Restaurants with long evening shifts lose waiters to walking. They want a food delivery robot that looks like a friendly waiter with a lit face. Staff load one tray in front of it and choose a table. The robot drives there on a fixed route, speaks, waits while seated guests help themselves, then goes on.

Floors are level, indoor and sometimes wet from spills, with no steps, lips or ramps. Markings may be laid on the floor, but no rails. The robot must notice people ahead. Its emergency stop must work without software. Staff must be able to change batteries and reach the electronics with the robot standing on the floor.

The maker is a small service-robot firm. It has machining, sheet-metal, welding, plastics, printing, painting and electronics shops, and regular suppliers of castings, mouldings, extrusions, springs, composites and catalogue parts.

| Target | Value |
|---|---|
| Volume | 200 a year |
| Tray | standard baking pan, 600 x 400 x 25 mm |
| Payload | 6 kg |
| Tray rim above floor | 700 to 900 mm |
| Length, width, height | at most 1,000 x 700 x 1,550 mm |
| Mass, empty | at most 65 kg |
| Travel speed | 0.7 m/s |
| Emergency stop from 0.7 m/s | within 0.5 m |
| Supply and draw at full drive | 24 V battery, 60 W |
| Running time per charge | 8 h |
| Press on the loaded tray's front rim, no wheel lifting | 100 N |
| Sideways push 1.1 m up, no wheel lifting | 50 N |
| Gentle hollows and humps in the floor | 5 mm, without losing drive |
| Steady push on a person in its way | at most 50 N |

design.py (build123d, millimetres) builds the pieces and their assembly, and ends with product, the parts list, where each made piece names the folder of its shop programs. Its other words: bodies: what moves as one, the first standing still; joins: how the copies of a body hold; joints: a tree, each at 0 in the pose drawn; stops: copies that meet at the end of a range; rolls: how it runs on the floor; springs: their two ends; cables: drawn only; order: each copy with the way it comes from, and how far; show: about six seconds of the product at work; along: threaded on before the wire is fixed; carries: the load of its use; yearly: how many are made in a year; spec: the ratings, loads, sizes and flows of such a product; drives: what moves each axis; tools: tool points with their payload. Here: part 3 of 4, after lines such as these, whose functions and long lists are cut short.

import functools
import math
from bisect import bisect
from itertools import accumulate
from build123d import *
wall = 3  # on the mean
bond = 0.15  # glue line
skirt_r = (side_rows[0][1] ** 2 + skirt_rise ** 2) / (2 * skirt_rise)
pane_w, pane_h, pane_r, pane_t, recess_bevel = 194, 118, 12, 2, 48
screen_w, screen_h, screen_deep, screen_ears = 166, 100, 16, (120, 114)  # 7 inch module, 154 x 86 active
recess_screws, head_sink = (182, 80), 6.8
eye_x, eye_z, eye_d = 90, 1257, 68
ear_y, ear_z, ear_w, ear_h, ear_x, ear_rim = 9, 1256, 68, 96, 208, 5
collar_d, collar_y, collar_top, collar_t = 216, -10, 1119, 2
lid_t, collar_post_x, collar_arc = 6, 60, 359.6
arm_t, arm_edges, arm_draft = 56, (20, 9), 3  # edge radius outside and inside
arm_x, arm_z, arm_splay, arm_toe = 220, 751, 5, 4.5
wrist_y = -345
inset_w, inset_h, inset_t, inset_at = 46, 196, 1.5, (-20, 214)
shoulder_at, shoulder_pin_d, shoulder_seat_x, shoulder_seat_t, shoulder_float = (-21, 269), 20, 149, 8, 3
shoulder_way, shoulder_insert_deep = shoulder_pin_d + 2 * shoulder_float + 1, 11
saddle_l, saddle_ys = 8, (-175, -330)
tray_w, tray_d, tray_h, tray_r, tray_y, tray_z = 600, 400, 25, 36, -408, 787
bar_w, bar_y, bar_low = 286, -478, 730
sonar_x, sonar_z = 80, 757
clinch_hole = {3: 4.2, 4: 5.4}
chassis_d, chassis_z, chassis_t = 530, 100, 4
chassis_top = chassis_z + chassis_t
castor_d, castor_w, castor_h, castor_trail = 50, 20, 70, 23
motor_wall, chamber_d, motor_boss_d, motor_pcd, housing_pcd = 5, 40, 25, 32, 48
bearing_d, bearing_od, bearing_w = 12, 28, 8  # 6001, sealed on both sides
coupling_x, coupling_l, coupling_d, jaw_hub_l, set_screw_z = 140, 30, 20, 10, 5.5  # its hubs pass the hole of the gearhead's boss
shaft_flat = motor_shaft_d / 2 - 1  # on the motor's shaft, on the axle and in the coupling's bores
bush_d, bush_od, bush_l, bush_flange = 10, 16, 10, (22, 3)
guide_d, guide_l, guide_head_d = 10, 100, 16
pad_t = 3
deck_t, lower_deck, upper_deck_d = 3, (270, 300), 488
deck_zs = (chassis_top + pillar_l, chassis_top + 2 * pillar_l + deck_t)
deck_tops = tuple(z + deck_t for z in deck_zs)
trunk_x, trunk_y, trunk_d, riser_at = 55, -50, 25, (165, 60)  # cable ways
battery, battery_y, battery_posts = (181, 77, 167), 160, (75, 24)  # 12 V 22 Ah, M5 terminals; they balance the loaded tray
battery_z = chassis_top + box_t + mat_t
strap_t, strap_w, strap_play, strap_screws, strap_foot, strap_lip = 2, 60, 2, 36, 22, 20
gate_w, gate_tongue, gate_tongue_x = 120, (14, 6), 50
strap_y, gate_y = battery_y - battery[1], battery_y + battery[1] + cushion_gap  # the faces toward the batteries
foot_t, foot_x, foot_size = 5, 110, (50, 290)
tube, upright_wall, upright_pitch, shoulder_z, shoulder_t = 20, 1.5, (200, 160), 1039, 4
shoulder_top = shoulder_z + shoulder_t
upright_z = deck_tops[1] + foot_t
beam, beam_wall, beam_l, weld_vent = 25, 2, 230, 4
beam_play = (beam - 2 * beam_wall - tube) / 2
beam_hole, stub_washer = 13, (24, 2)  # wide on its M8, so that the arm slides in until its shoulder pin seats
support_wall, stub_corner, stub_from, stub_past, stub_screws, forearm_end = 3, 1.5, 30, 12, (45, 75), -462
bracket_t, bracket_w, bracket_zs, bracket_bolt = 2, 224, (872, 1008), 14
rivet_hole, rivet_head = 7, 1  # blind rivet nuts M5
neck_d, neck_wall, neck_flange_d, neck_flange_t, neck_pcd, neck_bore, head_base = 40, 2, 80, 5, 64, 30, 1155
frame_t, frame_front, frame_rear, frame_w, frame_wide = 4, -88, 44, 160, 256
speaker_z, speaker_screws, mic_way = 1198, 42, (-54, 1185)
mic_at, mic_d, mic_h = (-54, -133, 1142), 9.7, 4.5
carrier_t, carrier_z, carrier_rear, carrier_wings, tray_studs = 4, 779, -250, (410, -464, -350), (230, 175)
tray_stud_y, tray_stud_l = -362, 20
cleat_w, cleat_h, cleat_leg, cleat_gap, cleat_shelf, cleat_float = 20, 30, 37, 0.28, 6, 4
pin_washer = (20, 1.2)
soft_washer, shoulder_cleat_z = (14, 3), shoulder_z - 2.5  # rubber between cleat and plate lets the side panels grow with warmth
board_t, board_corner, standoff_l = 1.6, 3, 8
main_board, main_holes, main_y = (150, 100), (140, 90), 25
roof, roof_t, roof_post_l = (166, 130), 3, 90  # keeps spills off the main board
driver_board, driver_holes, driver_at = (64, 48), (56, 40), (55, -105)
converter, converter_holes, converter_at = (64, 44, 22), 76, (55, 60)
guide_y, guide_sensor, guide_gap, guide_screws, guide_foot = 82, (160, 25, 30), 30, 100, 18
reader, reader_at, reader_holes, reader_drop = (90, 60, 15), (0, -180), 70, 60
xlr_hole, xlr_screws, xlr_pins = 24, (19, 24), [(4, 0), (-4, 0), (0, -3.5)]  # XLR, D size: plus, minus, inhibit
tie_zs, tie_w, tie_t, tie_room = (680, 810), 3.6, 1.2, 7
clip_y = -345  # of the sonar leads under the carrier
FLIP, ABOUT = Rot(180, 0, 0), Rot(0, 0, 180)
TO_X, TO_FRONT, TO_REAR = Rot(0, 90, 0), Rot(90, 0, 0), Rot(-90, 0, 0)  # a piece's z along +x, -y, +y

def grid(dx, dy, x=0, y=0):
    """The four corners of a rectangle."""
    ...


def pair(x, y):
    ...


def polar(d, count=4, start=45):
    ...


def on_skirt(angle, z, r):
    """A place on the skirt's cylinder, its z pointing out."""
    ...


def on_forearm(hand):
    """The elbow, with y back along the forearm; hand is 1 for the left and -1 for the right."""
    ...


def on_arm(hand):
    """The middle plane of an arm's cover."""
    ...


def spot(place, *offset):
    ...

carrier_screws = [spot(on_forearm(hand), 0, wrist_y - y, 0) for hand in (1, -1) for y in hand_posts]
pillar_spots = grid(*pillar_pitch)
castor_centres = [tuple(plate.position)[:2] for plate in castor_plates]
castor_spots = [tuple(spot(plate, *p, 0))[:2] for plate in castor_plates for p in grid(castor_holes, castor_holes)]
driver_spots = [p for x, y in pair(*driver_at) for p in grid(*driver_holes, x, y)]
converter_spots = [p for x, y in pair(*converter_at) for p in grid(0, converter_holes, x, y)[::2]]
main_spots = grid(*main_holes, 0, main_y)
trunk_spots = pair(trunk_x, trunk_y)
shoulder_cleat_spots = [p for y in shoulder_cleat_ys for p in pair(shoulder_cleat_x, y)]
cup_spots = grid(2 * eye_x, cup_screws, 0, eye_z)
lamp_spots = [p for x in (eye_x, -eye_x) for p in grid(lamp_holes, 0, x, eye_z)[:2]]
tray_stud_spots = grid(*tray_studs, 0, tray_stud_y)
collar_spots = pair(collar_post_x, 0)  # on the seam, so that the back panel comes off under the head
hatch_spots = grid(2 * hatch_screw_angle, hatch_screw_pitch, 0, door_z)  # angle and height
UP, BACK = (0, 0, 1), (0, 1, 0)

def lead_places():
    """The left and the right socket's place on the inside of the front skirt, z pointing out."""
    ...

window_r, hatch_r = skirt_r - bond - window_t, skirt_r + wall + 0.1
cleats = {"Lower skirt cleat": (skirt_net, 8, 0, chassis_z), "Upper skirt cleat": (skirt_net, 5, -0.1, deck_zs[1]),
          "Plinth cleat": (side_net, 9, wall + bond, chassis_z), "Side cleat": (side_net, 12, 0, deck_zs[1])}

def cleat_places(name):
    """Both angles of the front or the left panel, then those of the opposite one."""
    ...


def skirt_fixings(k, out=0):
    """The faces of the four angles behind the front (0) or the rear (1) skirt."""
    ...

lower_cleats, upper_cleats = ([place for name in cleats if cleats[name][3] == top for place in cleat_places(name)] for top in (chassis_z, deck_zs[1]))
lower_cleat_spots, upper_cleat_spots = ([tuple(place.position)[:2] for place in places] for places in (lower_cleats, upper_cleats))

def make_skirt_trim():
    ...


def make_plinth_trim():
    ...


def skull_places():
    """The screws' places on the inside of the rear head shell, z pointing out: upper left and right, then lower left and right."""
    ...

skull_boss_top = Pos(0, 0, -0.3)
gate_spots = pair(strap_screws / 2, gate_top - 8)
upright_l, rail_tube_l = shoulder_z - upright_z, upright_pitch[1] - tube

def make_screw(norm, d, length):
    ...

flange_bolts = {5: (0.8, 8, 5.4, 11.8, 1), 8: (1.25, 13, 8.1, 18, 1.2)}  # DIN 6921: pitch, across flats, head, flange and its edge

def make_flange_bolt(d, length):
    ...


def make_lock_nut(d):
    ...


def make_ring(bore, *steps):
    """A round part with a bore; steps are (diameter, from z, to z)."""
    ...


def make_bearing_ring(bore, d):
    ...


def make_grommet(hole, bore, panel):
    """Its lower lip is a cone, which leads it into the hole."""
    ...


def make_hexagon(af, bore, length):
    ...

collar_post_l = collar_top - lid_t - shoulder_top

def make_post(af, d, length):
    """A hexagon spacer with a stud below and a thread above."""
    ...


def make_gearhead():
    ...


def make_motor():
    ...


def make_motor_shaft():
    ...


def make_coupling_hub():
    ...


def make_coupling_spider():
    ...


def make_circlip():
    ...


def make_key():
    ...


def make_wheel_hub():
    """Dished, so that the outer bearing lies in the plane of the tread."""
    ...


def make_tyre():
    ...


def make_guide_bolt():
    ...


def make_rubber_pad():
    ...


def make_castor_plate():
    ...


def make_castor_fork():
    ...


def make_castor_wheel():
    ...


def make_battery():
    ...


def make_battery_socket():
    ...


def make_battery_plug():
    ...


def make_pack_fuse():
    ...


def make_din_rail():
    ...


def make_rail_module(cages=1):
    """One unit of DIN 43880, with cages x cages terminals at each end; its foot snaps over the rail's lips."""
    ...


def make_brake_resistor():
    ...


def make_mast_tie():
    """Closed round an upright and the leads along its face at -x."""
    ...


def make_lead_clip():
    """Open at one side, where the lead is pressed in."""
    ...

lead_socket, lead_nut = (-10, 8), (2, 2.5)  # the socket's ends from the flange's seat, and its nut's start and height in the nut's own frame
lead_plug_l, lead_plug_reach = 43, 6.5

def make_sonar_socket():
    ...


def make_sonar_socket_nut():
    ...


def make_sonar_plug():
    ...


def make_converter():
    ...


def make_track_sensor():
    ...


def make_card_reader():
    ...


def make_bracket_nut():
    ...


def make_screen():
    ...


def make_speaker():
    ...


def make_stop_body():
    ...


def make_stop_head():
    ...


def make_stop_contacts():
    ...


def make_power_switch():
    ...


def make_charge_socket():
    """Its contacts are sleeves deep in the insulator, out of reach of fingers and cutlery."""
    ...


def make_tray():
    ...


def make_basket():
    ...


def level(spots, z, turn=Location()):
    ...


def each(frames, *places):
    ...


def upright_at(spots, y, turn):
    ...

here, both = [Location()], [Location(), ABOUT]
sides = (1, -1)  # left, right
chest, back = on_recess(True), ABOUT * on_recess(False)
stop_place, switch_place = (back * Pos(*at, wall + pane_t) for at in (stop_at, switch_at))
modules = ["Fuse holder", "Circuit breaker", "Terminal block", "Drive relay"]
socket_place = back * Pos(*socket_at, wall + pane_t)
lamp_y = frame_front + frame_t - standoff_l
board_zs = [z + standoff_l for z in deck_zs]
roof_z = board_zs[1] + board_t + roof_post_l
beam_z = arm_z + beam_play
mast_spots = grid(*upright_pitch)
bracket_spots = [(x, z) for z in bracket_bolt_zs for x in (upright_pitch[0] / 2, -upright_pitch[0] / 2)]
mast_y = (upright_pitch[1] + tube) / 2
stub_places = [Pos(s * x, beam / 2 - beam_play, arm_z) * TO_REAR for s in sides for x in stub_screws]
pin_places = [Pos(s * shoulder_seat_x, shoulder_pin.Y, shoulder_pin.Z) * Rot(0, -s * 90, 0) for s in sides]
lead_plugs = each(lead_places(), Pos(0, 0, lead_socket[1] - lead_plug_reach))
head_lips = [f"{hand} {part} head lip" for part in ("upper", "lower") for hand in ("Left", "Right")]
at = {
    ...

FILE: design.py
    "Battery gate": [Pos(0, gate_y + strap_t, chassis_top) * TO_FRONT],
    "Battery cushion": [Pos(0, gate_y, battery_z + battery[2] / 2) * TO_FRONT],
    "Gate screw": upright_at(gate_spots, gate_y + strap_t, TO_REAR),
    "Pillar": level(pillar_spots, chassis_top) + level(pillar_spots, deck_tops[0]),
    "Pillar screw": level(pillar_spots, chassis_z, FLIP),
    "Pillar stud": level(pillar_spots, deck_zs[0] + 19),
    "Lower deck": [Pos(0, 0, deck_zs[0])],
    "Upper deck": [Pos(0, 0, deck_zs[1])],
    "Deck grommet": level(trunk_spots, deck_tops[0]) + level(trunk_spots + [riser_at], deck_tops[1]),
    "Board standoff": level(driver_spots, deck_zs[0]) + level(main_spots, deck_zs[1]) + upright_at(lamp_spots, frame_front + frame_t, TO_FRONT),
    "Board screw": level(driver_spots, board_zs[0] + board_t) + level(main_spots, roof_z + roof_t) + upright_at(lamp_spots, lamp_y - board_t, TO_FRONT),
    "Driver board": level(pair(*driver_at), board_zs[0]),
    "Main board": [Pos(0, main_y, board_zs[1])],
    "Roof post": level(main_spots, board_zs[1] + board_t),
    "Board roof": [Pos(0, main_y, roof_z)],
    "Converter 12 V": level([converter_at], deck_tops[0]),
    "Converter 5 V": level(pair(*converter_at)[1:], deck_tops[0]),
    "Converter nut": level(converter_spots, deck_zs[0], FLIP),
    "Converter screw": level(converter_spots, deck_tops[0] + 3),
    "Cleat nut": each(upper_cleats, Pos(0, 0, -bracket_t) * FLIP) + each(skirt_fixings(1, -bracket_t), FLIP),
    "Mast foot": [turn * Pos(foot_x, 0, deck_tops[1]) for turn in both],
    "Upright": level(mast_spots[:2], upright_z) + level(mast_spots[2:], upright_z, ABOUT),
    "Waist rail": level(pair(upright_pitch[0] / 2, -rail_tube_l / 2), beam_z - (beam + tube) / 2, TO_REAR * ABOUT),
    "Waist beam": [Pos(-beam_l / 2, -beam_play, beam_z) * TO_X],
    "Shoulder plate": [Pos(0, 0, shoulder_z)],
    "Mast screw": level(pillar_spots, upright_z),
    "Mast tie": each(both, *[Pos(*mast_spots[3], z) for z in tie_zs]),
    "Neck flange": [Pos(0, 0, shoulder_top), Pos(0, 0, head_base - neck_flange_t)],
    "Neck post": [Pos(0, 0, shoulder_top + neck_flange_t)],
    "Neck screw": level(polar(neck_pcd, start=0), shoulder_z, FLIP) + level(polar(neck_pcd, start=0), head_base + frame_t),
    "Chest bracket": here, "Back bracket": [ABOUT],
    "Bracket bolt": each(both, *upright_at(bracket_spots, -mast_y - rivet_head - bracket_t, TO_FRONT)),
    "Bracket nut": each(both, *upright_at(bracket_spots, -mast_y, TO_FRONT)),
    "Panel nut": each((chest, back), *level(grid(*recess_screws), -bracket_t, FLIP)),
    "Screen stud": each([chest], *level(grid(*screen_ears), 0, FLIP)),
    "Screen": [chest],
    "Screen nut": each([chest], *level(grid(*screen_ears), -bracket_t - 2, FLIP)),
    "Skirt front": here, "Skirt back": [ABOUT], "Slot window": here,
    "Sonar socket": lead_places(), "Sonar socket nut": each(lead_places(), Pos(0, 0, wall - lead_nut[0])), "Sonar plug": lead_plugs,
    "Skirt screw": skirt_fixings(1, cleat_gap + wall),
    "Front waist strip": here, "Rear waist strip": [ABOUT],
    **{f"{hand} {part} seam strip": both for hand in ("Left", "Right") for part in ("lower", "upper")},
    **{name: cleat_places(name) for name in cleats}, "Skirt trim": both,
    "Left side panel": here, "Right side panel": here,
    "Plinth": both, "Plinth trim": both,
    "Left shoulder cleat": here, "Right shoulder cleat": here,
    "Lower cleat screw": level(lower_cleat_spots, chassis_z - bracket_t, FLIP),
    "Upper cleat screw": level(upper_cleat_spots, deck_tops[1]),
    "Shoulder washer": level(shoulder_cleat_spots, (shoulder_cleat_z + shoulder_z - soft_washer[1]) / 2),
    "Shoulder cleat screw": level(shoulder_cleat_spots, shoulder_cleat_z - cleat_shelf, FLIP),
    "Chest panel": here, "Back panel": [ABOUT],
    "Chest screw": each([chest], *level(grid(*recess_screws), wall)),
    "Chest pane": [chest * Pos(0, 0, wall + bond)],
    "Switch plate": [back * Pos(0, 0, wall)],
    "Back screw": each([back], *level(grid(*recess_screws), wall + pane_t)),
    "Stop button body": [stop_place], "Stop button head": [stop_place], "Stop button nut": [stop_place], "Stop button contacts": [stop_place],
    "Power switch": [switch_place],
    "Charge socket": [socket_place],
    "Charge socket screw": each([socket_place], *level(grid(*xlr_screws)[1:3], 2)),
    "Charge socket nut": each([socket_place], *level(grid(*xlr_screws)[1:3], -pane_t, FLIP)),
    "Hatch": [ABOUT],
    "Hatch boss": [ABOUT * on_skirt(a, z, skirt_r - 0.2) for a, z in hatch_spots],
    "Hatch insert": [ABOUT * on_skirt(a, z, skirt_r - 0.2) for a, z in hatch_spots],
    "Hatch screw": [ABOUT * on_skirt(a, z, hatch_r + wall) for a, z in hatch_spots],
    "Arm stub": [Pos(s * stub_from, 0, arm_z) * Rot(0, s * 90, 0) for s in sides],
    "Forearm tube": [on_forearm(s) * TO_FRONT * Rot(0, 0, 90 + s * 90) for s in sides],
    "Stub washer": stub_places,
    "Stub screw": each(stub_places, Pos(0, 0, stub_washer[1])),
    "Left outer arm cover": [on_arm(1)], "Left inner arm cover": [on_arm(1)],
    "Right outer arm cover": [on_arm(-1)], "Right inner arm cover": [on_arm(-1)],
    "Arm strip": [on_arm(s) for s in sides],
    "Arm saddle": [on_arm(s) * Pos(y, 0, 0) * Rot(0, 90 - s * 90, 0) * Location(Plane.YZ) for s in sides for y in saddle_ys],
    "Left shoulder block": here, "Right shoulder block": here,
    "Shoulder insert": each(pin_places, Pos(0, 0, -shoulder_insert_deep) * FLIP),
    "Shoulder pin washer": each(pin_places, Pos(0, 0, shoulder_seat_t)),
    "Shoulder screw": each(pin_places, Pos(0, 0, shoulder_seat_t + pin_washer[1])),
    "Arm inset": [on_arm(s) * Pos(*inset_at, s * (arm_t / 2 + bond)) * Rot(0, 90 - s * 90, 0) for s in sides],
    "Hand": [on_forearm(s) * Pos(0, wrist_y, 0) for s in sides],
    "Carrier spacer": [Pos(p.X, p.Y, arm_z + tube / 2) for p in carrier_screws],
    "Tray carrier": here,
    "Carrier screw": [Pos(p.X, p.Y, carrier_z + carrier_t) for p in carrier_screws],
    "Sonar": upright_at(pair(sonar_x, sonar_z), bar_y, TO_FRONT),
    "Sonar nut": upright_at(pair(sonar_x, sonar_z), bar_y + carrier_t, TO_REAR),
    "Lead clip": level(pair(sonar_x, clip_y), carrier_z),
    "Tray plate": [Pos(0, tray_y, carrier_z + carrier_t)],
    "Tray stud": level(tray_stud_spots, tray_z, FLIP),
    "Tray nut": level(tray_stud_spots, carrier_z, FLIP),
    "Tray": [Pos(0, tray_y, tray_z)],
    "Basket": [Pos(0, tray_y, tray_z + 1)],
    "Collar": here,
    "Collar lid": [Pos(0, 0, collar_top - lid_t)],
    "Collar post": level(collar_spots, shoulder_top),
    "Collar screw": level(collar_spots, collar_top),
    "Head frame": here,
    "Eye lamp board": upright_at(pair(eye_x, eye_z), lamp_y, TO_FRONT),
    "Speaker": upright_at([(0, speaker_z)], frame_front, TO_FRONT),
    "Speaker screw": upright_at(grid(speaker_screws, speaker_screws, 0, speaker_z), frame_front - 1, TO_FRONT),
    "Microphone": [Pos(mic_at) * Pos(0, 0, mic_h) * FLIP],
    "Head grommet": upright_at([mic_way], frame_front, TO_FRONT),
    **{name: here for name in head_lips},
    "Head insert": each(skull_places(), skull_boss_top),
    "Head screw": each(skull_places(), Pos(0, 0, wall)),
    "Face shell": here, "Rear head shell": here, "Mouth piece": here,
    "Left eye lens": here, "Right eye lens": here, "Left eye cup": here, "Right eye cup": here,
    "Cup insert": upright_at(cup_spots, frame_front, TO_REAR),
    "Cup screw": upright_at(cup_spots, frame_front + frame_t, TO_REAR),
    "Left ear": here, "Right ear": here,
    "Ear inset": [Pos(s * (ear_x - inset_t + bond), ear_y, ear_z) * Rot(0, 0, s * 90) * TO_FRONT for s in sides],
}

# The screws of the drive units, the frame and the cleats that have no lock nut go in with medium thread locker.
screws = {
    "Castor bolt": ("ISO7380", 6, 45), "Skid screw": ("ISO7380", 8, 30), "Motor screw": ("ISO4762", 4, 12), "Coupling set screw": ("ISO4026", 4, 6),
    "Housing screw": ("ISO4762", 4, 14), "Wheel screw": ("ISO7380", 5, 10), "Pivot bolt": ("ISO4762", 6, 60), "Pivot bracket screw": ("ISO4762", 6, 16),
    "Hat screw": ("ISO4762", 4, 8), "Track sensor screw": ("ISO4762", 4, 10), "Track bracket screw": ("ISO4762", 4, 6), "Reader top screw": ("ISO4762", 4, 12),
    "Reader screw": ("ISO4762", 4, 25), "Infrared bracket screw": ("ISO4762", 4, 8), "Rail screw": ("ISO7380", 4, 6), "Battery tray screw": ("ISO10642", 4, 10),
    "Strap screw": ("ISO4762", 4, 8), "Gate screw": ("ISO4762", 4, 8), "Resistor screw": ("ISO4762", 3, 6), "Battery socket screw": ("ISO4762", 3, 25),
    "Connector bracket screw": ("ISO4762", 4, 8),
    "Pillar screw": ("ISO4762", 8, 20), "Pillar stud": ("ROD", 8, 35), "Board screw": ("ISO7380", 3, 6),
    "Converter screw": ("ISO4762", 4, 10), "Mast screw": ("ISO4762", 8, 25), "Neck screw": ("ISO4762", 5, 10), "Bracket bolt": ("ISO7380", 5, 16),
    "Lower cleat screw": ("ISO4762", 4, 6), "Upper cleat screw": ("ISO4762", 4, 8), "Shoulder cleat screw": ("ISO4762", 4, 14), "Skirt screw": ("ISO7380", 4, 10),
    "Chest screw": ("ISO10642", 3, 8), "Back screw": ("ISO7380", 3, 10), "Hatch screw": ("ISO7380", 4, 12),
    "Carrier screw": ("ISO7380", 5, 45), "Collar screw": ("ISO10642", 4, 12), "Speaker screw": ("ISO7380", 3, 6),
    "Head screw": ("ISO7380", 4, 10), "Cup screw": ("ISO4762", 4, 10), "Charge socket screw": ("ISO7380", 3, 10),
}


def thread(male, d, pitch, start, end):
    return {"male": male, "d": d, "pitch": pitch, "from": list(start), "to": list(end)}


def unit(name, material, finish, grams, *threads):
    return {"bought": name, "material": material, "finish": finish, "grams": grams, **({"threads": list(threads)} if threads else {})}


def standard(name):
    return {"bought": name}


def flange_bolt(d, length, grams):
    """Its flange is wider than the hole under its washer."""
    pitch = flange_bolts[d][0]
    return (unit(f"hex flange bolt M{d} x {length}, class 8.8, zinc plated, DIN 6921", "steel, class 8.8", "zinc steel", grams, thread(True, d, pitch, (0, 0, -2 * pitch), (0, 0, -length))),
            functools.partial(make_flange_bolt, d, length))


def grommet(hole, bore, panel, grams):
    return {**unit(f"push-in rubber grommet, hole {hole}, bore {bore}, panel {panel}", "rubber", "black rubber", grams), "flexible": True}  # its lip folds through the hole


gear_motor = "planetary gear motor 42 mm, 24 V, 25 W, 20:1, 150 rpm, 1.5 N m, encoder"
castor = "swivel castor, top plate 60 x 60, 50 x 20 rubber, 40 kg"
stop_button = "emergency stop button 22 mm, 40 mm head, twist release, 2 NC"
coupling = "flexible jaw coupling 20 x 30, 5 N m, both bores 8 with a flat"
drive_wheel = "drive wheel 120 x 32, polyurethane cast on a dished aluminium hub, bore 12 with keyway, 60 kg"
pack_connector = "two-pole battery connector, 50 A, with shrouded contacts"
lead_connector = "circular connector M8 A, 4 pins, panel, rear mount, 30 V, 3 A"
flanged_bush = (unit("flanged sintered bush 10 x 16 x 10, flange 22 x 3", "sintered bronze", "bronze", 12),
                lambda: make_ring(bush_d, (bush_od + 0.03, bush_flange[1] - bush_l, 0), (bush_flange[0], 0, bush_flange[1])))
edge_trim = "rubber edge trim, U section for a 3 mm panel, cut to length"
sensor_nut = unit("sensor nut M18 x 1, 24 across flats", "PA6", "black plastic", 2, thread(False, 18, 1, (0, 0, 0), (0, 0, 4)))
standoff_threads = lambda length: [thread(False, 4, 0.7, (0, 0, 0), (0, 0, 12)), thread(False, 4, 0.7, (0, 0, length), (0, 0, length - 12))]

# each bought piece: its entry and its shape
bought = {
    **{name: (standard(f"{norm} M{d}x{length}"), functools.partial(make_screw, norm, d, length)) for name, (norm, d, length) in screws.items()},
    **{name: (standard(f"ISO10511 M{d}"), functools.partial(make_lock_nut, d))
       for name, d in (("Castor nut", 6), ("Pivot nut", 6), ("Pivot bracket nut", 6), ("Guide nut", 8), ("Screen nut", 3), ("Charge socket nut", 3), ("Battery socket nut", 3))},
    **{name: (standard(f"CLINCH M{d}"), functools.partial(make_ring, d, (clinch_hole[d], -0.9, 0), (wide, 0, high)))
       for name, d, wide, high in (("Panel nut", 3, 6.3, 1.5), ("Converter nut", 4, 7.9, 2), ("Cleat nut", 4, 7.9, 2), ("Gate nut", 4, 7.9, 2))},
    **{name: (standard(f"INSERT M{d}x{length}"), functools.partial(make_ring, d, (d + 1, -length, 0)))
       for name, d, length in (("Hatch insert", 4, 6), ("Cup insert", 4, 6), ("Head insert", 4, 6), ("Shoulder insert", 5, 8))},
    "Bracket nut": (unit("blind rivet nut M5, flat head, sheet 0.5-3, steel", "zinc steel", "zinc steel", 2, thread(False, 5, 0.8, (0, 0, -6.5), (0, 0, -12))), make_bracket_nut),
    "Board standoff": (standard(f"STANDOFF M3x{standoff_l}"), lambda: make_ring(3, (clinch_hole[3], 0, standoff_l))),
    "Screen stud": (standard("STUD M3x10"), lambda: make_ring(0, (3, 0, 10))),
    "Rubber pad": (standard(f"FOOT 12x{pad_t}"), make_rubber_pad),
    "Bearing inner ring": (standard("BEARING 6001"), lambda: make_bearing_ring(bearing_d, 17.1)),
    "Bearing outer ring": (standard("BEARING 6001"), lambda: make_bearing_ring(17.7, bearing_od)),
    "Chassis grommet": (grommet(trunk_d, 19, chassis_t, 4), lambda: make_grommet(trunk_d, 19, chassis_t)),
    "Deck grommet": (grommet(trunk_d, 19, deck_t, 3), lambda: make_grommet(trunk_d, 19, deck_t)),
    "Mast tie": (unit("nylon cable tie, 3.6 wide, closed round a 20 mm tube and its leads", "PA6", "black plastic", 0.6), make_mast_tie),
    "Lead clip": (unit("self-adhesive nylon cable clip, 16 x 16, open at one side", "PA6", "white plastic", 0.6), make_lead_clip),
    "Tray stud": (standard(f"STUD M5x{tray_stud_l}"), lambda: make_ring(0, (5, 0, tray_stud_l))),
    "Tray nut": (standard("DIN466 M5"), lambda: make_ring(5, (10, 0, 6.5), (20, 6.5, 11.5))),
    "Brake resistor": (unit("wirewound resistor in an aluminium case, 2.2 ohm, 25 W", "aluminium", "aluminium", 14), make_brake_resistor),
    "Head grommet": (grommet(12, 8, frame_t, 1), lambda: make_grommet(12, 8, frame_t)),
    "Sonar socket": (unit(lead_connector, "brass, nickel plated", "nickel", 5.8, thread(True, 10, 0.75, (0, 0, 0), (0, 0, lead_socket[1])),
                          thread(False, 8, 1, (0, 0, 1), (0, 0, lead_socket[1]))), make_sonar_socket),
    "Sonar socket nut": (unit(lead_connector, "brass, nickel plated", "nickel", 1, thread(False, 10, 0.75, (0, 0, lead_nut[0]), (0, 0, sum(lead_nut)))), make_sonar_socket_nut),
    "Sonar plug": (unit("circular cable plug M8 A, 4 pins, straight, 30 V, 3 A", "pa66 and brass", "black plastic", 6, thread(True, 8, 1, (0, 0, 0), (0, 0, lead_plug_reach))), make_sonar_plug),
    "Stub screw": flange_bolt(8, 20, 17.1), "Shoulder screw": flange_bolt(5, 20, 5.4),
    "Shoulder pin washer": (unit("large or penny washer M5, 20 x 1.2, zinc steel", "zinc steel", "zinc steel", 2.8), lambda: make_ring(5.3, (pin_washer[0], 0, pin_washer[1]))),
    "Stub washer": (unit("large or penny washer ISO7093 M8, 24 x 2, zinc steel", "zinc steel", "zinc steel", 6.2), lambda: make_ring(8.4, (stub_washer[0], 0, stub_washer[1]))),
    "Shoulder washer": (unit("rubber washer M4, 14 x 3", "rubber EPDM", "black rubber", 0.5), lambda: make_ring(4.2, (soft_washer[0], 0, soft_washer[1]))),
    "Castor plate": (unit(castor, "zinc steel", "zinc steel", 86), make_castor_plate),
    "Castor fork": (unit(castor, "zinc steel", "zinc steel", 93), make_castor_fork),
    "Castor wheel": (unit(castor, "rubber", "grey", 33), make_castor_wheel),
    "Castor spacer": (unit("aluminium round spacer M6 x 30, plain, outside 12", "aluminium", "aluminium", 6.6), lambda: make_ring(6.4, (12, 0, chassis_z - castor_h))),
    "Gearhead": (unit(gear_motor, "steel and zinc", "steel", 290, *[thread(False, 4, 0.7, (x, y, 0), (x, y, -8)) for x, y in polar(motor_pcd)]), make_gearhead),
    "Motor": (unit(gear_motor, "zinc steel", "grey zinc steel", 352), make_motor),
    "Motor shaft": (unit(gear_motor, "steel C45", "steel", 12), make_motor_shaft),
    "Coupling hub": (unit(coupling, "aluminium", "aluminium", 9, thread(False, 4, 0.7, (coupling_d / 2, 0, set_screw_z), (shaft_flat, 0, set_screw_z))), make_coupling_hub),
    "Coupling spider": (unit(coupling, "TPU", "red plastic", 2), make_coupling_spider),
    "Pivot bush": flanged_bush, "Spring seat": flanged_bush,
    "Circlip": (unit("bore circlip DIN 472 28 x 1.2", "spring steel", "blackened spring steel", 1.8), make_circlip),
    "Key": (unit("parallel key DIN6885 A 4 x 4 x 8, steel C45", "steel C45", "steel", 0.9), make_key),
    "Wheel hub": (unit(drive_wheel, "aluminium", "aluminium", 285), make_wheel_hub),
    "Tyre": (unit(drive_wheel, "polyurethane", "dark grey rubber", 130), make_tyre),
    "Wheel washer": (unit("large or penny washer M5, 20 x 1, zinc steel", "zinc steel", "zinc steel", 2.3), lambda: make_ring(5.3, (20, 0, 1))),

    "Guide bolt": (unit("shoulder screw 10 x 100, M8, ISO 7379, 12.9", "alloy steel 12.9", "blackened steel", 76, thread(True, 8, 1.25, (0, 0, -2.8), (0, 0, -13))), make_guide_bolt),
    "Track sensor": (unit("magnetic guide sensor, 16 points, RS-485, 12 V 0.5 W", "aluminium and potting", "black plastic", 170,
                          *[thread(False, 4, 0.7, (x, 0, 0), (x, -10, 0)) for x in (guide_screws / 2, -guide_screws / 2)]), make_track_sensor),
    "Card reader": (unit("RFID floor card reader 125 kHz, RS-485, 12 V 1 W", "ABS", "black plastic", 90), make_card_reader),
    "Reader standoff": (unit("nylon hexagon spacer M4, 60 long, tapped at both ends", "PA6", "white plastic", 2.5, *standoff_threads(reader_drop)),
                        lambda: make_hexagon(7, 4, reader_drop)),
    "Collar post": (unit("brass hexagon spacer M4, 70 long, with a stud of 6", "brass", "brass", 23, thread(True, 4, 0.7, (0, 0, 0), (0, 0, -6)),
                         standoff_threads(collar_post_l)[1]), lambda: make_post(7, 4, collar_post_l)),
    "Roof post": (unit("brass hexagon spacer M3, 90 long, with a stud of 6", "brass", "brass", 19, thread(True, 3, 0.5, (0, 0, 0), (0, 0, -6)),
                       thread(False, 3, 0.5, (0, 0, roof_post_l), (0, 0, roof_post_l - 12))), lambda: make_post(5.5, 3, roof_post_l)),
    "Infrared sensor": (unit("infrared obstacle sensor M18, 30 to 800 mm, beam 15 degrees, 5 V 0.1 W", "ABS", "black plastic", 18, thread(True, 18, 1, (0, 0, -2), (0, 0, 14))),
                        lambda: make_ring(0, (18, -30, 14), (22, -6, -bracket_t))),
    "Infrared nut": (sensor_nut, lambda: make_hexagon(24, 18, 4)),
    "Sonar": (unit("ultrasonic range sensor M18, 0.25 to 3 m, beam 60 degrees, 5 V 0.1 W", "ABS", "black plastic", 20, thread(True, 18, 1, (0, 0, 0), (0, 0, -28))),
              lambda: make_ring(0, (18, -28, 0), (24, 0, 2))),
    "Sonar nut": (sensor_nut, lambda: make_hexagon(24, 18, 4)),
    "DIN rail": (unit("mounting rail EN 60715, 35 x 7.5, 72 long", "zinc steel", "zinc steel", 24), make_din_rail),
    "Fuse holder": (unit("DIN rail fuse holder with 10 x 38 fuse, 5 A", "PA6 V0", "white plastic", 60), make_rail_module),
    "Circuit breaker": (unit("DIN rail circuit breaker, 1 pole, 60 V DC, 10 A", "PA6 V0", "white plastic", 90), make_rail_module),
    "Terminal block": (unit("DIN rail distribution block, 2 poles, 32 A", "PA6 V0", "grey plastic", 60), lambda: make_rail_module(3)),
    "Drive relay": (unit("DIN rail relay, coil 5 V 0.5 W, 1 changeover contact, 30 V DC 16 A", "PA6 V0", "white plastic", 70), lambda: make_rail_module(3)),
    "Battery": (unit("sealed lead-acid battery 12 V 22 Ah, 181 x 77 x 167, M5 terminals", "lead and ABS", "black plastic", 6400), make_battery),
    "Pack fuse": (unit("in-line fuse holder on an adhesive pad, with a blade fuse, 32 V 20 A", "PA6 V0", "black plastic", 8), make_pack_fuse),
    "Battery socket": (unit(pack_connector, "PC V0", "red plastic", 30), make_battery_socket),
    "Battery plug": (unit(pack_connector, "PC V0", "red plastic", 30), make_battery_plug),
    "Converter 12 V": (unit("DC-DC converter 24 V to 12 V, 3 A, potted, cuts out under 21 V", "aluminium", "aluminium", 110), make_converter),
    "Converter 5 V": (unit("DC-DC converter 24 V to 5 V, 3 A, potted, cuts out under 21 V", "aluminium", "aluminium", 110), make_converter),
    "Screen": (unit("7 inch capacitive touch screen module with voice output and radio, 12 V 4 W", "glass and ABS", "black plastic", 320), make_screen),
    "Speaker": (unit("loudspeaker with a square frame, 52 mm, 8 ohm, 5 W", "zinc steel", "zinc steel", 106), make_speaker),
    "Microphone": (unit("electret microphone, 9.7 mm can with solder pads", "aluminium", "aluminium", 0.7), lambda: make_ring(0, (mic_d, 0, mic_h))),
    "Stop button body": (unit(stop_button, "pa6", "black plastic", 14, thread(True, 22, 1.5, (0, 0, -13), (0, 0, -0.5))), make_stop_body),
    "Stop button head": (unit(stop_button, "pa6", "red plastic", 14), make_stop_head),
    "Stop button nut": (unit(stop_button, "pa6", "grey plastic", 4, thread(False, 22, 1.5, (0, 0, -8), (0, 0, -2))), lambda: make_ring(22, (29, -pane_t - 6, -pane_t))),
    "Stop button contacts": (unit(stop_button, "pa6", "grey plastic", 17), make_stop_contacts),
    "Power switch": (unit("round rocker switch, hole 20, on-off, 10 A 250 V", "pa6", "black plastic", 5.7), make_power_switch),
    "Charge socket": (unit("XLR panel socket, female, 3 poles, D size, 10 A", "PA6 V0", "black plastic", 16), make_charge_socket),
    "Skirt trim": (unit(edge_trim, "rubber EPDM", "black rubber", 22), make_skirt_trim),
    "Plinth trim": (unit(edge_trim, "rubber EPDM", "black rubber", 20), make_plinth_trim),
    "Carrier spacer": (unit("round spacer M5 x 18, bore 5.3, outside 10, aluminium", "aluminium", "aluminium", 2.7), lambda: make_ring(5.3, (10, 0, carrier_z - arm_z - tube / 2))),
    "Tray": (unit("aluminium baking pan 600 x 400 x 25 with a rolled rim", "aluminium 3003-H14", "aluminium", 850), make_tray),
    "Basket": ({**unit("bread basket 296 x 64", "PP", "#ecd27a plastic", 160), "prop": True}, make_basket),
}

red, silver, white, dark = "#d2321f paint", "#bdb9ae paint", "#f6f2e4 plastic", "#17151a plastic"
black_coat, grey_print = "black powder paint", "light grey plastic"
steel, sheet_alloy = "mild steel S235", "aluminium 5052-H32"
# each made piece: its material and finish
made = {
    "Chassis plate": (steel, black_coat), "Swing arm": ("aluminium 6061-T6", "aluminium"), "Bearing housing": ("aluminium 6061-T6", "aluminium"),
    "Axle": ("steel C45", "blackened steel"),
    "Wheel spacer": ("aluminium 6061-T6", "aluminium"), "Pivot sleeve": ("steel C45", "blackened steel"), "Pivot bracket": (steel, "zinc steel"), "Spring hat": (steel, "zinc steel"),
    "Suspension spring": ("spring steel", "blackened steel"), "Track bracket": (sheet_alloy, "aluminium"), "Infrared bracket": (sheet_alloy, "aluminium"),
    "Battery tray": (steel, "zinc steel"), "Battery strap": (steel, "zinc steel"), "Battery gate": (steel, "zinc steel"),
    "Battery mat": ("ABS", "black plastic"), "Battery cushion": ("foam", "black foam"),
    "Pillar": ("free-cutting steel 11SMnPb30", "zinc steel"), "Lower deck": (sheet_alloy, "aluminium"), "Upper deck": (sheet_alloy, "aluminium"),
    **{name: (steel, black_coat) for name in ("Mast foot", "Upright", "Waist rail", "Waist beam", "Shoulder plate", "Neck flange", "Neck post", "Arm stub", "Forearm tube")},
    **{name: (sheet_alloy, "aluminium") for name in ("Chest bracket", "Back bracket", "Head frame")},
    "Tray carrier": (sheet_alloy, silver), "Switch plate": (sheet_alloy, "yellow powder paint"), "Tray plate": (sheet_alloy, "aluminium"),
    **{name: ("FR4", "green") for name in ("Main board", "Driver board", "Eye lamp board")},
    **{name: ("ABS", silver) for name in ("Skirt front", "Skirt back", "Chest panel", "Back panel", "Hatch", "Rear head shell", "Collar", "Collar lid")},
    "Plinth": ("ABS", "#8d897e paint"), "Face shell": ("ABS", white),
    **{f"{hand} {name}": ("ABS", red) for hand in ("Left", "Right") for name in ("side panel", "outer arm cover", "inner arm cover")},
    **{name: ("acrylic", dark) for name in ("Slot window", "Chest pane", "Arm inset", "Ear inset")},
    **{name: (sheet_alloy, "aluminium") for name in cleats}, "Hatch boss": ("PA12", grey_print), "Arm saddle": ("ABS", grey_print),
    **{f"{hand} {name}": entry for hand in ("Left", "Right") for name, entry in (("shoulder cleat", ("PA12", grey_print)), ("shoulder block", ("PA12", grey_print)),
       ("eye cup", ("PA12", "white plastic")), ("eye lens", ("resin", "#c9d8ff plastic")), ("ear", ("PA12", silver)))},
    "Hand": ("PA12", silver), "Mouth piece": ("PA12", "#98948a paint"), "Board roof": ("ABS", grey_print),
    **{name: ("PA12", grey_print) for name in at if name.endswith(("waist strip", "seam strip", "head lip"))},
    "Arm strip": ("ABS", grey_print), "Antitip skid": ("acetal (POM)", "black plastic"), "Connector bracket": (steel, "zinc steel"),
}


def folder(name):
    return name.lower().replace(" ", "_")


def copies(name):
    """All copies of a piece, in their places."""
    shape = bought[name][1]() if name in bought else globals()["make_" + folder(name)]()
    return [place * shape for place in at[name]]


if __name__ == "__main__":
    assembly = Compound(children=[
        *copies("Chassis plate"),  # Chassis plate
        *copies("Chassis grommet"),  # Chassis grommet
        *copies("Rubber pad"),  # Rubber pad
        *copies("Castor plate"),  # Castor plate
        *copies("Castor fork"),  # Castor fork
        *copies("Castor wheel"),  # Castor wheel
        *copies("Castor spacer"),  # Castor spacer
        *copies("Castor bolt"),  # Castor bolt
        *copies("Castor nut"),  # Castor nut
        *copies("Antitip skid"),  # Antitip skid
        *copies("Skid screw"),  # Skid screw
        *copies("Swing arm"),  # Swing arm
        *copies("Pivot bush"),  # Pivot bush
        *copies("Gearhead"),  # Gearhead
        *copies("Motor"),  # Motor
        *copies("Motor shaft"),  # Motor shaft
        *copies("Motor screw"),  # Motor screw
        *copies("Coupling hub"),  # Coupling hub
        *copies("Coupling spider"),  # Coupling spider
        *copies("Coupling set screw"),  # Coupling set screw
        *copies("Axle"),  # Axle
        *copies("Bearing inner ring"),  # Bearing inner ring
        *copies("Bearing outer ring"),  # Bearing outer ring
        *copies("Bearing housing"),  # Bearing housing
        *copies("Circlip"),  # Circlip
        *copies("Housing screw"),  # Housing screw
        *copies("Key"),  # Key
        *copies("Wheel spacer"),  # Wheel spacer
        *copies("Wheel hub"),  # Wheel hub
        *copies("Tyre"),  # Tyre
        *copies("Wheel washer"),  # Wheel washer
        *copies("Wheel screw"),  # Wheel screw
        *copies("Pivot sleeve"),  # Pivot sleeve
        *copies("Pivot bracket"),  # Pivot bracket
        *copies("Pivot bolt"),  # Pivot bolt
        *copies("Pivot nut"),  # Pivot nut
        *copies("Pivot bracket screw"),  # Pivot bracket screw
        *copies("Pivot bracket nut"),  # Pivot bracket nut
        *copies("Suspension spring"),  # Suspension spring
        *copies("Spring seat"),  # Spring seat
        *copies("Spring hat"),  # Spring hat
        *copies("Hat screw"),  # Hat screw
        *copies("Guide bolt"),  # Guide bolt
        *copies("Guide nut"),  # Guide nut
        *copies("Track bracket"),  # Track bracket
        *copies("Track sensor"),  # Track sensor
        *copies("Track sensor screw"),  # Track sensor screw
        *copies("Track bracket screw"),  # Track bracket screw
        *copies("Reader standoff"),  # Reader standoff
        *copies("Reader top screw"),  # Reader top screw
        *copies("Card reader"),  # Card reader
        *copies("Reader screw"),  # Reader screw
        *copies("Infrared bracket"),  # Infrared bracket
        *copies("Infrared sensor"),  # Infrared sensor
        *copies("Infrared nut"),  # Infrared nut
        *copies("Infrared bracket screw"),  # Infrared bracket screw
        *copies("DIN rail"),  # DIN rail
        *copies("Rail screw"),  # Rail screw
        *copies("Fuse holder"),  # Fuse holder
        *copies("Circuit breaker"),  # Circuit breaker
        *copies("Terminal block"),  # Terminal block
        *copies("Drive relay"),  # Drive relay
        *copies("Brake resistor"),  # Brake resistor
        *copies("Resistor screw"),  # Resistor screw
        *copies("Battery tray"),  # Battery tray
        *copies("Battery mat"),  # Battery mat
        *copies("Battery tray screw"),  # Battery tray screw
        *copies("Battery"),  # Battery
        *copies("Pack fuse"),  # Pack fuse
        *copies("Battery socket"),  # Battery socket
        *copies("Battery plug"),  # Battery plug
        *copies("Connector bracket"),  # Connector bracket
        *copies("Connector bracket screw"),  # Connector bracket screw
        *copies("Battery socket screw"),  # Battery socket screw
        *copies("Battery socket nut"),  # Battery socket nut
        *copies("Battery strap"),  # Battery strap
        *copies("Strap screw"),  # Strap screw
        *copies("Gate nut"),  # Gate nut
        *copies("Battery gate"),  # Battery gate
        *copies("Battery cushion"),  # Battery cushion
        *copies("Gate screw"),  # Gate screw
        *copies("Pillar"),  # Pillar
        *copies("Pillar screw"),  # Pillar screw
        *copies("Pillar stud"),  # Pillar stud
        *copies("Lower deck"),  # Lower deck
        *copies("Upper deck"),  # Upper deck
        *copies("Deck grommet"),  # Deck grommet
        *copies("Board standoff"),  # Board standoff
        *copies("Board screw"),  # Board screw
        *copies("Driver board"),  # Driver board
        *copies("Main board"),  # Main board
        *copies("Roof post"),  # Roof post
        *copies("Board roof"),  # Board roof
        *copies("Converter 12 V"),  # Converter 12 V
        *copies("Converter 5 V"),  # Converter 5 V
        *copies("Converter nut"),  # Converter nut
        *copies("Converter screw"),  # Converter screw
        *copies("Cleat nut"),  # Cleat nut
        *copies("Mast foot"),  # Mast foot
        *copies("Upright"),  # Upright
        *copies("Waist rail"),  # Waist rail
        *copies("Waist beam"),  # Waist beam
        *copies("Shoulder plate"),  # Shoulder plate
        *copies("Mast screw"),  # Mast screw
        *copies("Mast tie"),  # Mast tie
        *copies("Neck flange"),  # Neck flange
        *copies("Neck post"),  # Neck post
        *copies("Neck screw"),  # Neck screw
        *copies("Chest bracket"),  # Chest bracket
        *copies("Back bracket"),  # Back bracket
        *copies("Bracket bolt"),  # Bracket bolt
        *copies("Bracket nut"),  # Bracket nut
        *copies("Panel nut"),  # Panel nut
        *copies("Screen stud"),  # Screen stud
        *copies("Screen"),  # Screen
        *copies("Screen nut"),  # Screen nut
        *copies("Skirt front"),  # Skirt front
        *copies("Skirt back"),  # Skirt back
        *copies("Slot window"),  # Slot window
        *copies("Sonar socket"),  # Sonar socket
        *copies("Sonar socket nut"),  # Sonar socket nut
        *copies("Sonar plug"),  # Sonar plug
        *copies("Skirt screw"),  # Skirt screw
        *copies("Front waist strip"),  # Front waist strip
        *copies("Rear waist strip"),  # Rear waist strip
        *copies("Left lower seam strip"),  # Left lower seam strip
        *copies("Left upper seam strip"),  # Left upper seam strip
        *copies("Right lower seam strip"),  # Right lower seam strip
        *copies("Right upper seam strip"),  # Right upper seam strip
        *copies("Lower skirt cleat"),  # Lower skirt cleat
        *copies("Upper skirt cleat"),  # Upper skirt cleat
        *copies("Plinth cleat"),  # Plinth cleat
        *copies("Side cleat"),  # Side cleat
        *copies("Skirt trim"),  # Skirt trim
        *copies("Left side panel"),  # Left side panel
        *copies("Right side panel"),  # Right side panel
        *copies("Plinth"),  # Plinth
        *copies("Plinth trim"),  # Plinth trim
        *copies("Left shoulder cleat"),  # Left shoulder cleat
        *copies("Right shoulder cleat"),  # Right shoulder cleat
        *copies("Lower cleat screw"),  # Lower cleat screw
        *copies("Upper cleat screw"),  # Upper cleat screw
        *copies("Shoulder washer"),  # Shoulder washer
        *copies("Shoulder cleat screw"),  # Shoulder cleat screw
        *copies("Chest panel"),  # Chest panel
        *copies("Back panel"),  # Back panel
        *copies("Chest screw"),  # Chest screw
        *copies("Chest pane"),  # Chest pane
        *copies("Switch plate"),  # Switch plate
        *copies("Back screw"),  # Back screw
        *copies("Stop button body"),  # Stop button body
        *copies("Stop button head"),  # Stop button head
        *copies("Stop button nut"),  # Stop button nut
        *copies("Stop button contacts"),  # Stop button contacts
        *copies("Power switch"),  # Power switch
        *copies("Charge socket"),  # Charge socket
        *copies("Charge socket screw"),  # Charge socket screw
        *copies("Charge socket nut"),  # Charge socket nut
        *copies("Hatch"),  # Hatch
        *copies("Hatch boss"),  # Hatch boss
        *copies("Hatch insert"),  # Hatch insert
        *copies("Hatch screw"),  # Hatch screw
        *copies("Arm stub"),  # Arm stub
        *copies("Forearm tube"),  # Forearm tube
        *copies("Stub washer"),  # Stub washer
        *copies("Stub screw"),  # Stub screw
        *copies("Left outer arm cover"),  # Left outer arm cover
        *copies("Left inner arm cover"),  # Left inner arm cover
        *copies("Right outer arm cover"),  # Right outer arm cover
        *copies("Right inner arm cover"),  # Right inner arm cover
        *copies("Arm strip"),  # Arm strip
        *copies("Arm saddle"),  # Arm saddle
        *copies("Left shoulder block"),  # Left shoulder block
        *copies("Right shoulder block"),  # Right shoulder block
        *copies("Shoulder insert"),  # Shoulder insert
        *copies("Shoulder pin washer"),  # Shoulder pin washer
        *copies("Shoulder screw"),  # Shoulder screw
        *copies("Arm inset"),  # Arm inset
        *copies("Hand"),  # Hand
        *copies("Carrier spacer"),  # Carrier spacer
        *copies("Tray carrier"),  # Tray carrier
        *copies("Carrier screw"),  # Carrier screw
        *copies("Sonar"),  # Sonar
        *copies("Sonar nut"),  # Sonar nut
        *copies("Lead clip"),  # Lead clip
        *copies("Tray plate"),  # Tray plate
        *copies("Tray stud"),  # Tray stud
        *copies("Tray nut"),  # Tray nut
        *copies("Tray"),  # Tray
        *copies("Basket"),  # Basket
        *copies("Collar"),  # Collar
        *copies("Collar lid"),  # Collar lid
        *copies("Collar post"),  # Collar post
        *copies("Collar screw"),  # Collar screw
        *copies("Head frame"),  # Head frame
        *copies("Eye lamp board"),  # Eye lamp board
        *copies("Speaker"),  # Speaker
        *copies("Speaker screw"),  # Speaker screw
        *copies("Microphone"),  # Microphone
        *copies("Head grommet"),  # Head grommet
        *copies("Left upper head lip"),  # Left upper head lip
        *copies("Right upper head lip"),  # Right upper head lip
        *copies("Left lower head lip"),  # Left lower head lip
        *copies("Right lower head lip"),  # Right lower head lip
        *copies("Head insert"),  # Head insert
        *copies("Head screw"),  # Head screw
        *copies("Face shell"),  # Face shell
        *copies("Rear head shell"),  # Rear head shell
        *copies("Mouth piece"),  # Mouth piece
        *copies("Left eye lens"),  # Left eye lens
        *copies("Right eye lens"),  # Right eye lens
        *copies("Left eye cup"),  # Left eye cup
        *copies("Right eye cup"),  # Right eye cup
        *copies("Cup insert"),  # Cup insert
        *copies("Cup screw"),  # Cup screw
        *copies("Left ear"),  # Left ear
        *copies("Right ear"),  # Right ear
        *copies("Ear inset"),  # Ear inset
    ])


# ---------------------------------------------------------------- bodies, joins and order
def named(name, *numbers):
    return [f"{name}-{k}" for k in numbers or range(1, len(at[name]) + 1)]


def share(name, side):
    """The numbers of the copies that belong to the left (0) or the right (1), or to the front (0) or the rear (1)."""
    count = len(at[name]) // 2
    return range(side * count + 1, (side + 1) * count + 1)


def half_of(side, *names):
    return [copy for name in names for copy in named(name, *share(name, side))]


def joined(how, a, b):
    """Joins each copy of a to its copy of b; where a has more, they are dealt out in equal runs."""
    a, b = (named(x) if isinstance(x, str) else x for x in (a, b))
    return [[copy, b[k * len(b) // len(a)], how] for k, copy in enumerate(a)]


def way(place, *direction):
    return [round(v, 5) for v in spot(place, *direction or UP) - place.position]


def put(copies, direction=UP, travel=60):
    return {"put": named(copies) if isinstance(copies, str) else copies, "from": list(direction), "travel": travel}


def by_path(copies, *moves):
    return {"put": copies, "path": [list(move) for move in moves]}


def first(*copies):
    return {"put": list(copies)}


def along_axis(name, *numbers, travel=None, sign=1):
    """Steps that bring copies in along their own z."""
    steps = {}
    for k in numbers or range(1, len(at[name]) + 1):
        steps.setdefault(tuple(way(at[name][k - 1], 0, 0, sign)), []).append(f"{name}-{k}")
    return [put(copies, direction, travel or (screws[name][2] + 6 if name in screws else 16)) for direction, copies in steps.items()]


def group(name, steps, direction, travel):
    return [{"group": name, "steps": steps}, put(["@" + name], direction, travel)]


DOWN, FRONT = (0, 0, -1), (0, -1, 0)
hands = ("Left", "Right")
seam_strips = [[f"{hand} {part} seam strip-{1 + (hand != side)}" for hand in hands for part in ("lower", "upper")] for side in hands]  # on each side panel
cleat_nuts = {}  # the numbers of the nuts in each angle
for n, cleat_copy in enumerate(named("Upper skirt cleat") + named("Side cleat") + half_of(1, "Lower skirt cleat", "Upper skirt cleat"), 1):
    cleat_nuts.setdefault(cleat_copy, []).append(n)


def drive_steps(k):
    s, word = sides[k], hands[k].lower()
    out, inward = (s, 0, 0), (-s, 0, 0)
    mine = lambda name, **more: along_axis(name, *share(name, k), **more)
    rings = lambda n: [f"Bearing inner ring-{2 * k + n}", f"Bearing outer ring-{2 * k + n}"]
    hub = lambda n, direction: [put([f"Coupling hub-{2 * k + n}"], direction, 30), *along_axis("Coupling set screw", 2 * k + n, travel=20)]
    spindle = [first(*half_of(k, "Axle")), put(rings(1), inward, 30), put(rings(2), out, 30), put(half_of(k, "Bearing housing"), out, 60), put(half_of(k, "Circlip"), inward, 25),
               *hub(2, inward)]
    motor = [first(*half_of(k, "Gearhead", "Motor", "Motor shaft")), *hub(1, out), put(half_of(k, "Coupling spider"), out, 20)]
    steps = [first(*half_of(k, "Swing arm")), *mine("Pivot bush"), *group(f"{word} motor", motor, inward, 40), *mine("Motor screw", travel=45),
             *group(f"{word} spindle", spindle, out, 30), *mine("Housing screw"),
             *mine("Wheel spacer", travel=25), *mine("Key"), put(half_of(k, "Wheel hub", "Tyre"), out, 45), *mine("Wheel washer"), *mine("Wheel screw"),
             put(half_of(k, "Pivot sleeve"), inward, 50), put([f"Pivot bracket-{2 * k + 1}"], inward, 20), put([f"Pivot bracket-{2 * k + 2}"], out, 20),
             *mine("Pivot bolt"), *mine("Pivot nut")]
    return [*group(f"{word} drive", steps, DOWN, 40), *mine("Pivot bracket screw"), *mine("Pivot bracket nut", travel=chassis_z)]


def nutted(cleat_copies):
    """Angles that get their clinch nuts on the bench."""
    return [step for copy in cleat_copies for step in group(copy.lower(), [first(copy), *along_axis("Cleat nut", *cleat_nuts[copy], travel=8)], DOWN, 30)]


def lower_cleat_steps():
    """They go under the bare chassis, before the castors' plates cover their screws."""
    return [put(half_of(0, "Lower skirt cleat") + named("Plinth cleat"), DOWN, 20), *nutted(half_of(1, "Lower skirt cleat")), *along_axis("Lower cleat screw")]


def upper_cleat_steps():
    """They go on the open frame, before any panel."""
    return [*nutted(named("Upper skirt cleat") + named("Side cleat")), *along_axis("Upper cleat screw"), put("Shoulder washer", DOWN, 10),
            put([f"{hand} shoulder cleat-1" for hand in hands], DOWN, 30), *along_axis("Shoulder cleat screw")]


def castor_steps():
    """Each nut comes in from the side, between its plate and the wheel."""
    outward = [tuple(Vector(x - castor_centres[n // 4][0], y - castor_centres[n // 4][1]) * 0.7) for n, (x, y) in enumerate(castor_spots)]
    return [*along_axis("Castor bolt"), put("Castor spacer", DOWN, 50), *[put([f"Castor {part}-{n}" for part in ("plate", "fork", "wheel")], DOWN, 20) for n in (1, 2, 3, 4)],
            *[by_path([nut], (0, 0, -10), [round(v, 2) for v in aside], (0, 0, -castor_h)) for nut, aside in zip(named("Castor nut"), outward)]]


def side_steps(k):
    s, hand = sides[k], hands[k]
    steps = [first(f"{hand} side panel-1"), put(half_of(k, "Plinth"), (-s, 0, 0), 40), put(seam_strips[k], (-s, 0, 0), 200), put(half_of(k, "Plinth trim"), DOWN, 15)]
    return group(f"{hand.lower()} side", steps, (s, 0, 0), 200)


def arm_steps(k):
    s, hand = sides[k], hands[k]
    out, ahead = way(on_arm(s), 0, 0, s), way(on_forearm(s), *FRONT)
    support = [first(*half_of(k, "Arm stub")), put(half_of(k, "Forearm tube"), FRONT, 20)]
    block = [first(f"{hand} shoulder block-1"), *along_axis("Shoulder insert", k + 1, travel=80)]
    steps = [first(f"{hand} inner arm cover-1"), put(half_of(k, "Arm strip"), out, 20), *group(f"{hand.lower()} arm support", support, (s, 0, 0), 220),
             put([f"Arm saddle-{2 * k + 1}"], ahead, 360), put([f"Arm saddle-{2 * k + 2}"], ahead, 160), *group(f"{hand.lower()} shoulder", block, (s, 0, 0), 60),
             put([f"{hand} outer arm cover-1"], out, 40), put(half_of(k, "Arm inset"), out, 10)]
    # the arm slides in until its pin lies on the cleat; the stub is clamped first, then the pin
    return [*group(f"{hand.lower()} arm", steps, (s, 0, 0), 260), *[step for name in ("Stub washer", "Stub screw") for step in along_axis(name, *share(name, k), travel=26)],
            *[by_path(half_of(k, name), (-s * 100, 0, 0), (0, 0, -75), (0, 300, 0)) for name in ("Shoulder pin washer", "Shoulder screw")], put(half_of(k, "Hand"), ahead, 130)]


def bracket_steps(k):
    name = ("Chest bracket", "Back bracket")[k]
    screen = [*along_axis("Screen stud", sign=-1), *along_axis("Screen", sign=-1, travel=30), *along_axis("Screen nut")]
    steps = [first(f"{name}-1"), *along_axis("Panel nut", *share("Panel nut", k)), *(screen if k == 0 else [])]
    return [*along_axis("Bracket nut", *share("Bracket nut", k)), *group(name.lower(), steps, (FRONT, BACK)[k], 40), *along_axis("Bracket bolt", *share("Bracket bolt", k))]


order = [
    first("Chassis plate-1"), put(named("Chassis grommet", 1, 2), UP, 12), put("Rubber pad", DOWN, 10),
    *lower_cleat_steps(), *castor_steps(), put("Antitip skid", DOWN, 20), *along_axis("Skid screw"),
    *drive_steps(0), *drive_steps(1),
    put("Suspension spring"), put("Spring seat", UP, 20), put("Spring hat", UP, 30),
    *along_axis("Hat screw"), put("Guide bolt", DOWN, guide_l + 20), *along_axis("Guide nut"),
    *[step for k in (0, 1) for step in group(f"track sensor {k + 1}", [first(*half_of(k, "Track bracket")), put(half_of(k, "Track sensor"), (BACK, FRONT)[k], 10),
                                                                      *along_axis("Track sensor screw", *share("Track sensor screw", k))], DOWN, 20)],
    *along_axis("Track bracket screw"),
    put("Reader standoff", DOWN, 10), *along_axis("Reader top screw"),
    put("Infrared bracket", UP, 20), *along_axis("Infrared bracket screw"), *along_axis("Infrared sensor", sign=-1, travel=20), *along_axis("Infrared nut"),
    put("DIN rail", UP, 20), *along_axis("Rail screw"), *[put(name, UP, 20) for name in modules],
    put("Brake resistor", UP, 20), *along_axis("Resistor screw"),
    *group("connector", [first("Connector bracket-1"), *along_axis("Battery socket"), *along_axis("Battery socket screw"), *along_axis("Battery socket nut")], UP, 20),
    *along_axis("Connector bracket screw"),
    put("Battery tray", UP, 30), put("Battery mat", UP, 40), *along_axis("Battery tray screw"),
    *group("battery strap", [first("Battery strap-1"), *along_axis("Gate nut")], UP, 40), *along_axis("Strap screw"),
    put(named("Pillar", 1, 2, 3, 4), UP, 20), *along_axis("Pillar screw"), *along_axis("Pillar stud"), put("Card reader", DOWN, 30), *along_axis("Reader screw"),
    *group("lower deck", [first("Lower deck-1"), *along_axis("Board standoff", *range(1, 9), sign=-1), *along_axis("Converter nut"), *along_axis("Deck grommet", 1, 2),
                          put("Driver board", UP, 20), *along_axis("Board screw", *range(1, 9)), put(["Converter 12 V-1", "Converter 5 V-1"], UP, 20), *along_axis("Converter screw")], UP, 40),
    put(named("Pillar", 5, 6, 7, 8), UP, 30),
    *group("upper deck", [first("Upper deck-1"), *along_axis("Board standoff", *range(9, 13), sign=-1), *along_axis("Deck grommet", 3, 4, 5),
                          put("Main board", UP, 20), put("Roof post", UP, 20), put("Board roof", UP, 20), *along_axis("Board screw", *range(9, 13))], UP, 40),
    *group("mast", [first("Shoulder plate-1"), put("Upright", DOWN, 20), put("Waist rail", DOWN, 240), put("Waist beam", UP, 30), put("Mast foot", DOWN, 20)], UP, 40),
    *along_axis("Mast screw"), *along_axis("Chassis grommet", 3), {"put": named("Mast tie"), "in_place": "tied"},
    *group("neck", [first("Neck post-1"), put(["Neck flange-1"], DOWN, 10), put(["Neck flange-2"], UP, 10)], UP, 20), *along_axis("Neck screw", 1, 2, 3, 4),
    *bracket_steps(0), *bracket_steps(1),
    *upper_cleat_steps(), *side_steps(0), *side_steps(1),
    *group("front", [first("Skirt front-1"), put("Slot window", BACK, 30), *along_axis("Sonar socket", sign=-1), *along_axis("Sonar socket nut"),
                     put(["Skirt trim-1"], DOWN, 15), put("Front waist strip", BACK, 30), put("Chest panel", FRONT, 30)], FRONT, 220), *along_axis("Chest screw"), *along_axis("Chest pane"),
    *arm_steps(0), *arm_steps(1),
    put("Carrier spacer", UP, 30),
    *group("carrier", [first("Tray carrier-1"), put("Lead clip", DOWN, 10), *along_axis("Sonar", travel=35), *along_axis("Sonar nut", travel=30)], UP, 70), *along_axis("Carrier screw"),
    *[by_path([plug], way(place, 0, 0, 10), (0, -15, -40), (0, -400, 0)) for plug, place in zip(named("Sonar plug"), lead_plugs)],
    put("Collar post", UP, 80), *group("collar", [first("Collar-1"), put("Collar lid", UP, 10)], UP, 100), *along_axis("Collar screw"),
    *group("head frame", [first("Head frame-1"), *along_axis("Board standoff", *range(13, 17), sign=-1), *along_axis("Chassis grommet", 4), put("Eye lamp board", FRONT, 20),
                          *along_axis("Board screw", *range(13, 17)), put("Speaker", FRONT, 40), *along_axis("Speaker screw"), *along_axis("Head grommet")], UP, 20),
    *along_axis("Neck screw", 5, 6, 7, 8),
    *group("face", [first("Face shell-1"), put("Mouth piece", BACK, 60), put("Microphone", UP, 10), put(["Left eye cup-1", "Right eye cup-1"], BACK, 60), *along_axis("Cup insert"),
                    *[step for n, name in enumerate(head_lips, 1) for step in group(name.lower(), [first(f"{name}-1"), *along_axis("Head insert", n)], BACK, 30)],
                    put(["Left eye lens-1", "Right eye lens-1"], FRONT, 20)], FRONT, 140), *along_axis("Cup screw"),
    *group("back of the head", [first("Rear head shell-1"), *[put([copy], (s, 0, 0), 20) for s, hand, inset in zip(sides, hands, named("Ear inset")) for copy in (f"{hand} ear-1", inset)]], BACK, 180),
    *along_axis("Head screw"),
    # what follows also comes off again for service, from outside and with the robot on the floor; behind the rear skirt lie all boards and their plugs
    {"group": "back", "steps": [first("Back panel-1"), put("Rear waist strip", FRONT, 30)]}, by_path(["@back"], (0, 5, 0), (0, 10, -9), (0, 205, 0)),
    *group("rear skirt", [first("Skirt back-1"), *along_axis("Hatch boss", sign=-1), *along_axis("Hatch insert", sign=-1, travel=20), put(["Skirt trim-2"], DOWN, 15)], BACK, 150),
    *along_axis("Skirt screw"),
    *group("switches", [first("Switch plate-1"), *along_axis("Power switch", travel=30), put(["Stop button body-1", "Stop button head-1"], way(back), 25),
                        *along_axis("Stop button nut", sign=-1), *along_axis("Stop button contacts", sign=-1),
                        *along_axis("Charge socket", travel=35), *along_axis("Charge socket screw"), *along_axis("Charge socket nut", travel=30)], way(back), 70), *along_axis("Back screw"),
    # the batteries get their leads on the bench and slide in one after the other; only their plug is handled inside
    put(["Battery-2"], BACK, 250), *group("rear battery", [first("Battery-1"), put("Pack fuse", (1, 0, 0), 10)], BACK, 170),
    put("Battery plug", BACK, 120),
    {"group": "battery gate", "steps": [first("Battery gate-1"), put("Battery cushion", FRONT, 20)]}, by_path(["@battery gate"], (0, 0, gate_tongue[1] + 1), (0, 100, 0)),
    *along_axis("Gate screw", travel=90), put("Hatch", BACK, 60), *along_axis("Hatch screw"),
    *group("tray", [first("Tray plate-1"), put("Tray stud", UP, 30), put("Tray", UP, 10)], UP, 30),
    by_path(named("Tray nut", 1, 2), (0, 0, -16), (0, 60, 0), (0, 0, -100)), put(named("Tray nut", 3, 4), DOWN, 60), put("Basket", UP, 30),
]

joins = [
    # MIG welds of the mast, the neck and the arm supports
    *joined("weld", "Upright", "Shoulder plate"), *[[f"Upright-{n}", f"{name}-{1 + n % 2}", "weld"] for n in (1, 2, 3, 4) for name in ("Mast foot", "Waist rail")],
    *joined("weld", "Waist rail", "Waist beam"), *joined("weld", "Neck flange", "Neck post"), *joined("weld", "Forearm tube", "Arm stub"),
    *joined("press", "Pivot bush", "Swing arm"), *joined("press", "Bearing inner ring", "Axle"),
    *joined("snap", "Circlip", "Bearing housing"), *joined("tie", "Mast tie", named("Upright", 4, 1)),
    *joined("snap", "Chassis grommet", ["Chassis plate-1"] * 2 + ["Shoulder plate-1", "Head frame-1"]), *joined("snap", "Head grommet", "Head frame"),
    *joined("snap", "Deck grommet", ["Lower deck-1"] * 2 + ["Upper deck-1"] * 3),
    *joined("snap", [f"{name}-1" for name in modules], "DIN rail"), *joined("snap", "Power switch", "Switch plate"), *joined("press", "Gate nut", "Battery strap"),
    *joined("press", "Tray stud", "Tray plate"), *[[f"Cleat nut-{n}", cleat_copy, "press"] for cleat_copy, numbers in cleat_nuts.items() for n in numbers],
    *joined("press", "Board standoff", ["Lower deck-1"] * 2 + ["Upper deck-1", "Head frame-1"]), *joined("press", "Converter nut", "Lower deck"),
    *joined("press", "Panel nut", ["Chest bracket-1", "Back bracket-1"]), *joined("press", "Screen stud", "Chest bracket"), *joined("glue", "Microphone", "Mouth piece"),
    *joined("crimp", "Bracket nut", named("Upright", 2, 1, 2, 1, 3, 4, 3, 4)),  # drawn without the collar that setting folds behind the wall
    *joined("press", "Hatch insert", "Hatch boss"), *joined("press", "Cup insert", ["Right eye cup-1", "Left eye cup-1"] * 2),
    *joined("press", "Shoulder insert", [f"{hand} shoulder block-1" for hand in hands]), *joined("press", "Head insert", [f"{name}-1" for name in head_lips]),
    *joined("clamp", "Skirt trim", ["Skirt front-1", "Skirt back-1"]), *joined("clamp", "Plinth trim", "Plinth"),
    # self-adhesive; the chest pane lies on double-sided tape and is peeled off to reach the screws under it
    *joined("glue", "Rubber pad", "Chassis plate"), *joined("glue", "Battery cushion", "Battery gate"), *joined("glue", "Lead clip", "Tray carrier"), *joined("glue", "Chest pane", "Chest panel"),
    *joined("glue", "Pack fuse", ["Battery-1"]),
    # bonded with two-part methacrylate
    *joined("glue", half_of(0, "Lower skirt cleat", "Upper skirt cleat"), "Skirt front"), *joined("glue", "Rear waist strip", "Back panel"),
    *joined("glue", ["Skirt front-1", "Chest panel-1"], "Front waist strip"),  # which seals the seam behind the tray
    *joined("glue", [f"{name}-1" for name in head_lips], "Face shell"),
    *joined("glue", "Slot window", "Skirt front"), *joined("glue", "Hatch boss", "Skirt back"), *joined("glue", "Hand", "Forearm tube"),
    *joined("glue", "Collar", "Collar lid"), *joined("glue", "Plinth cleat", "Plinth"), *joined("glue", "Mouth piece", "Face shell"), *joined("glue", "Arm saddle", "Forearm tube"),
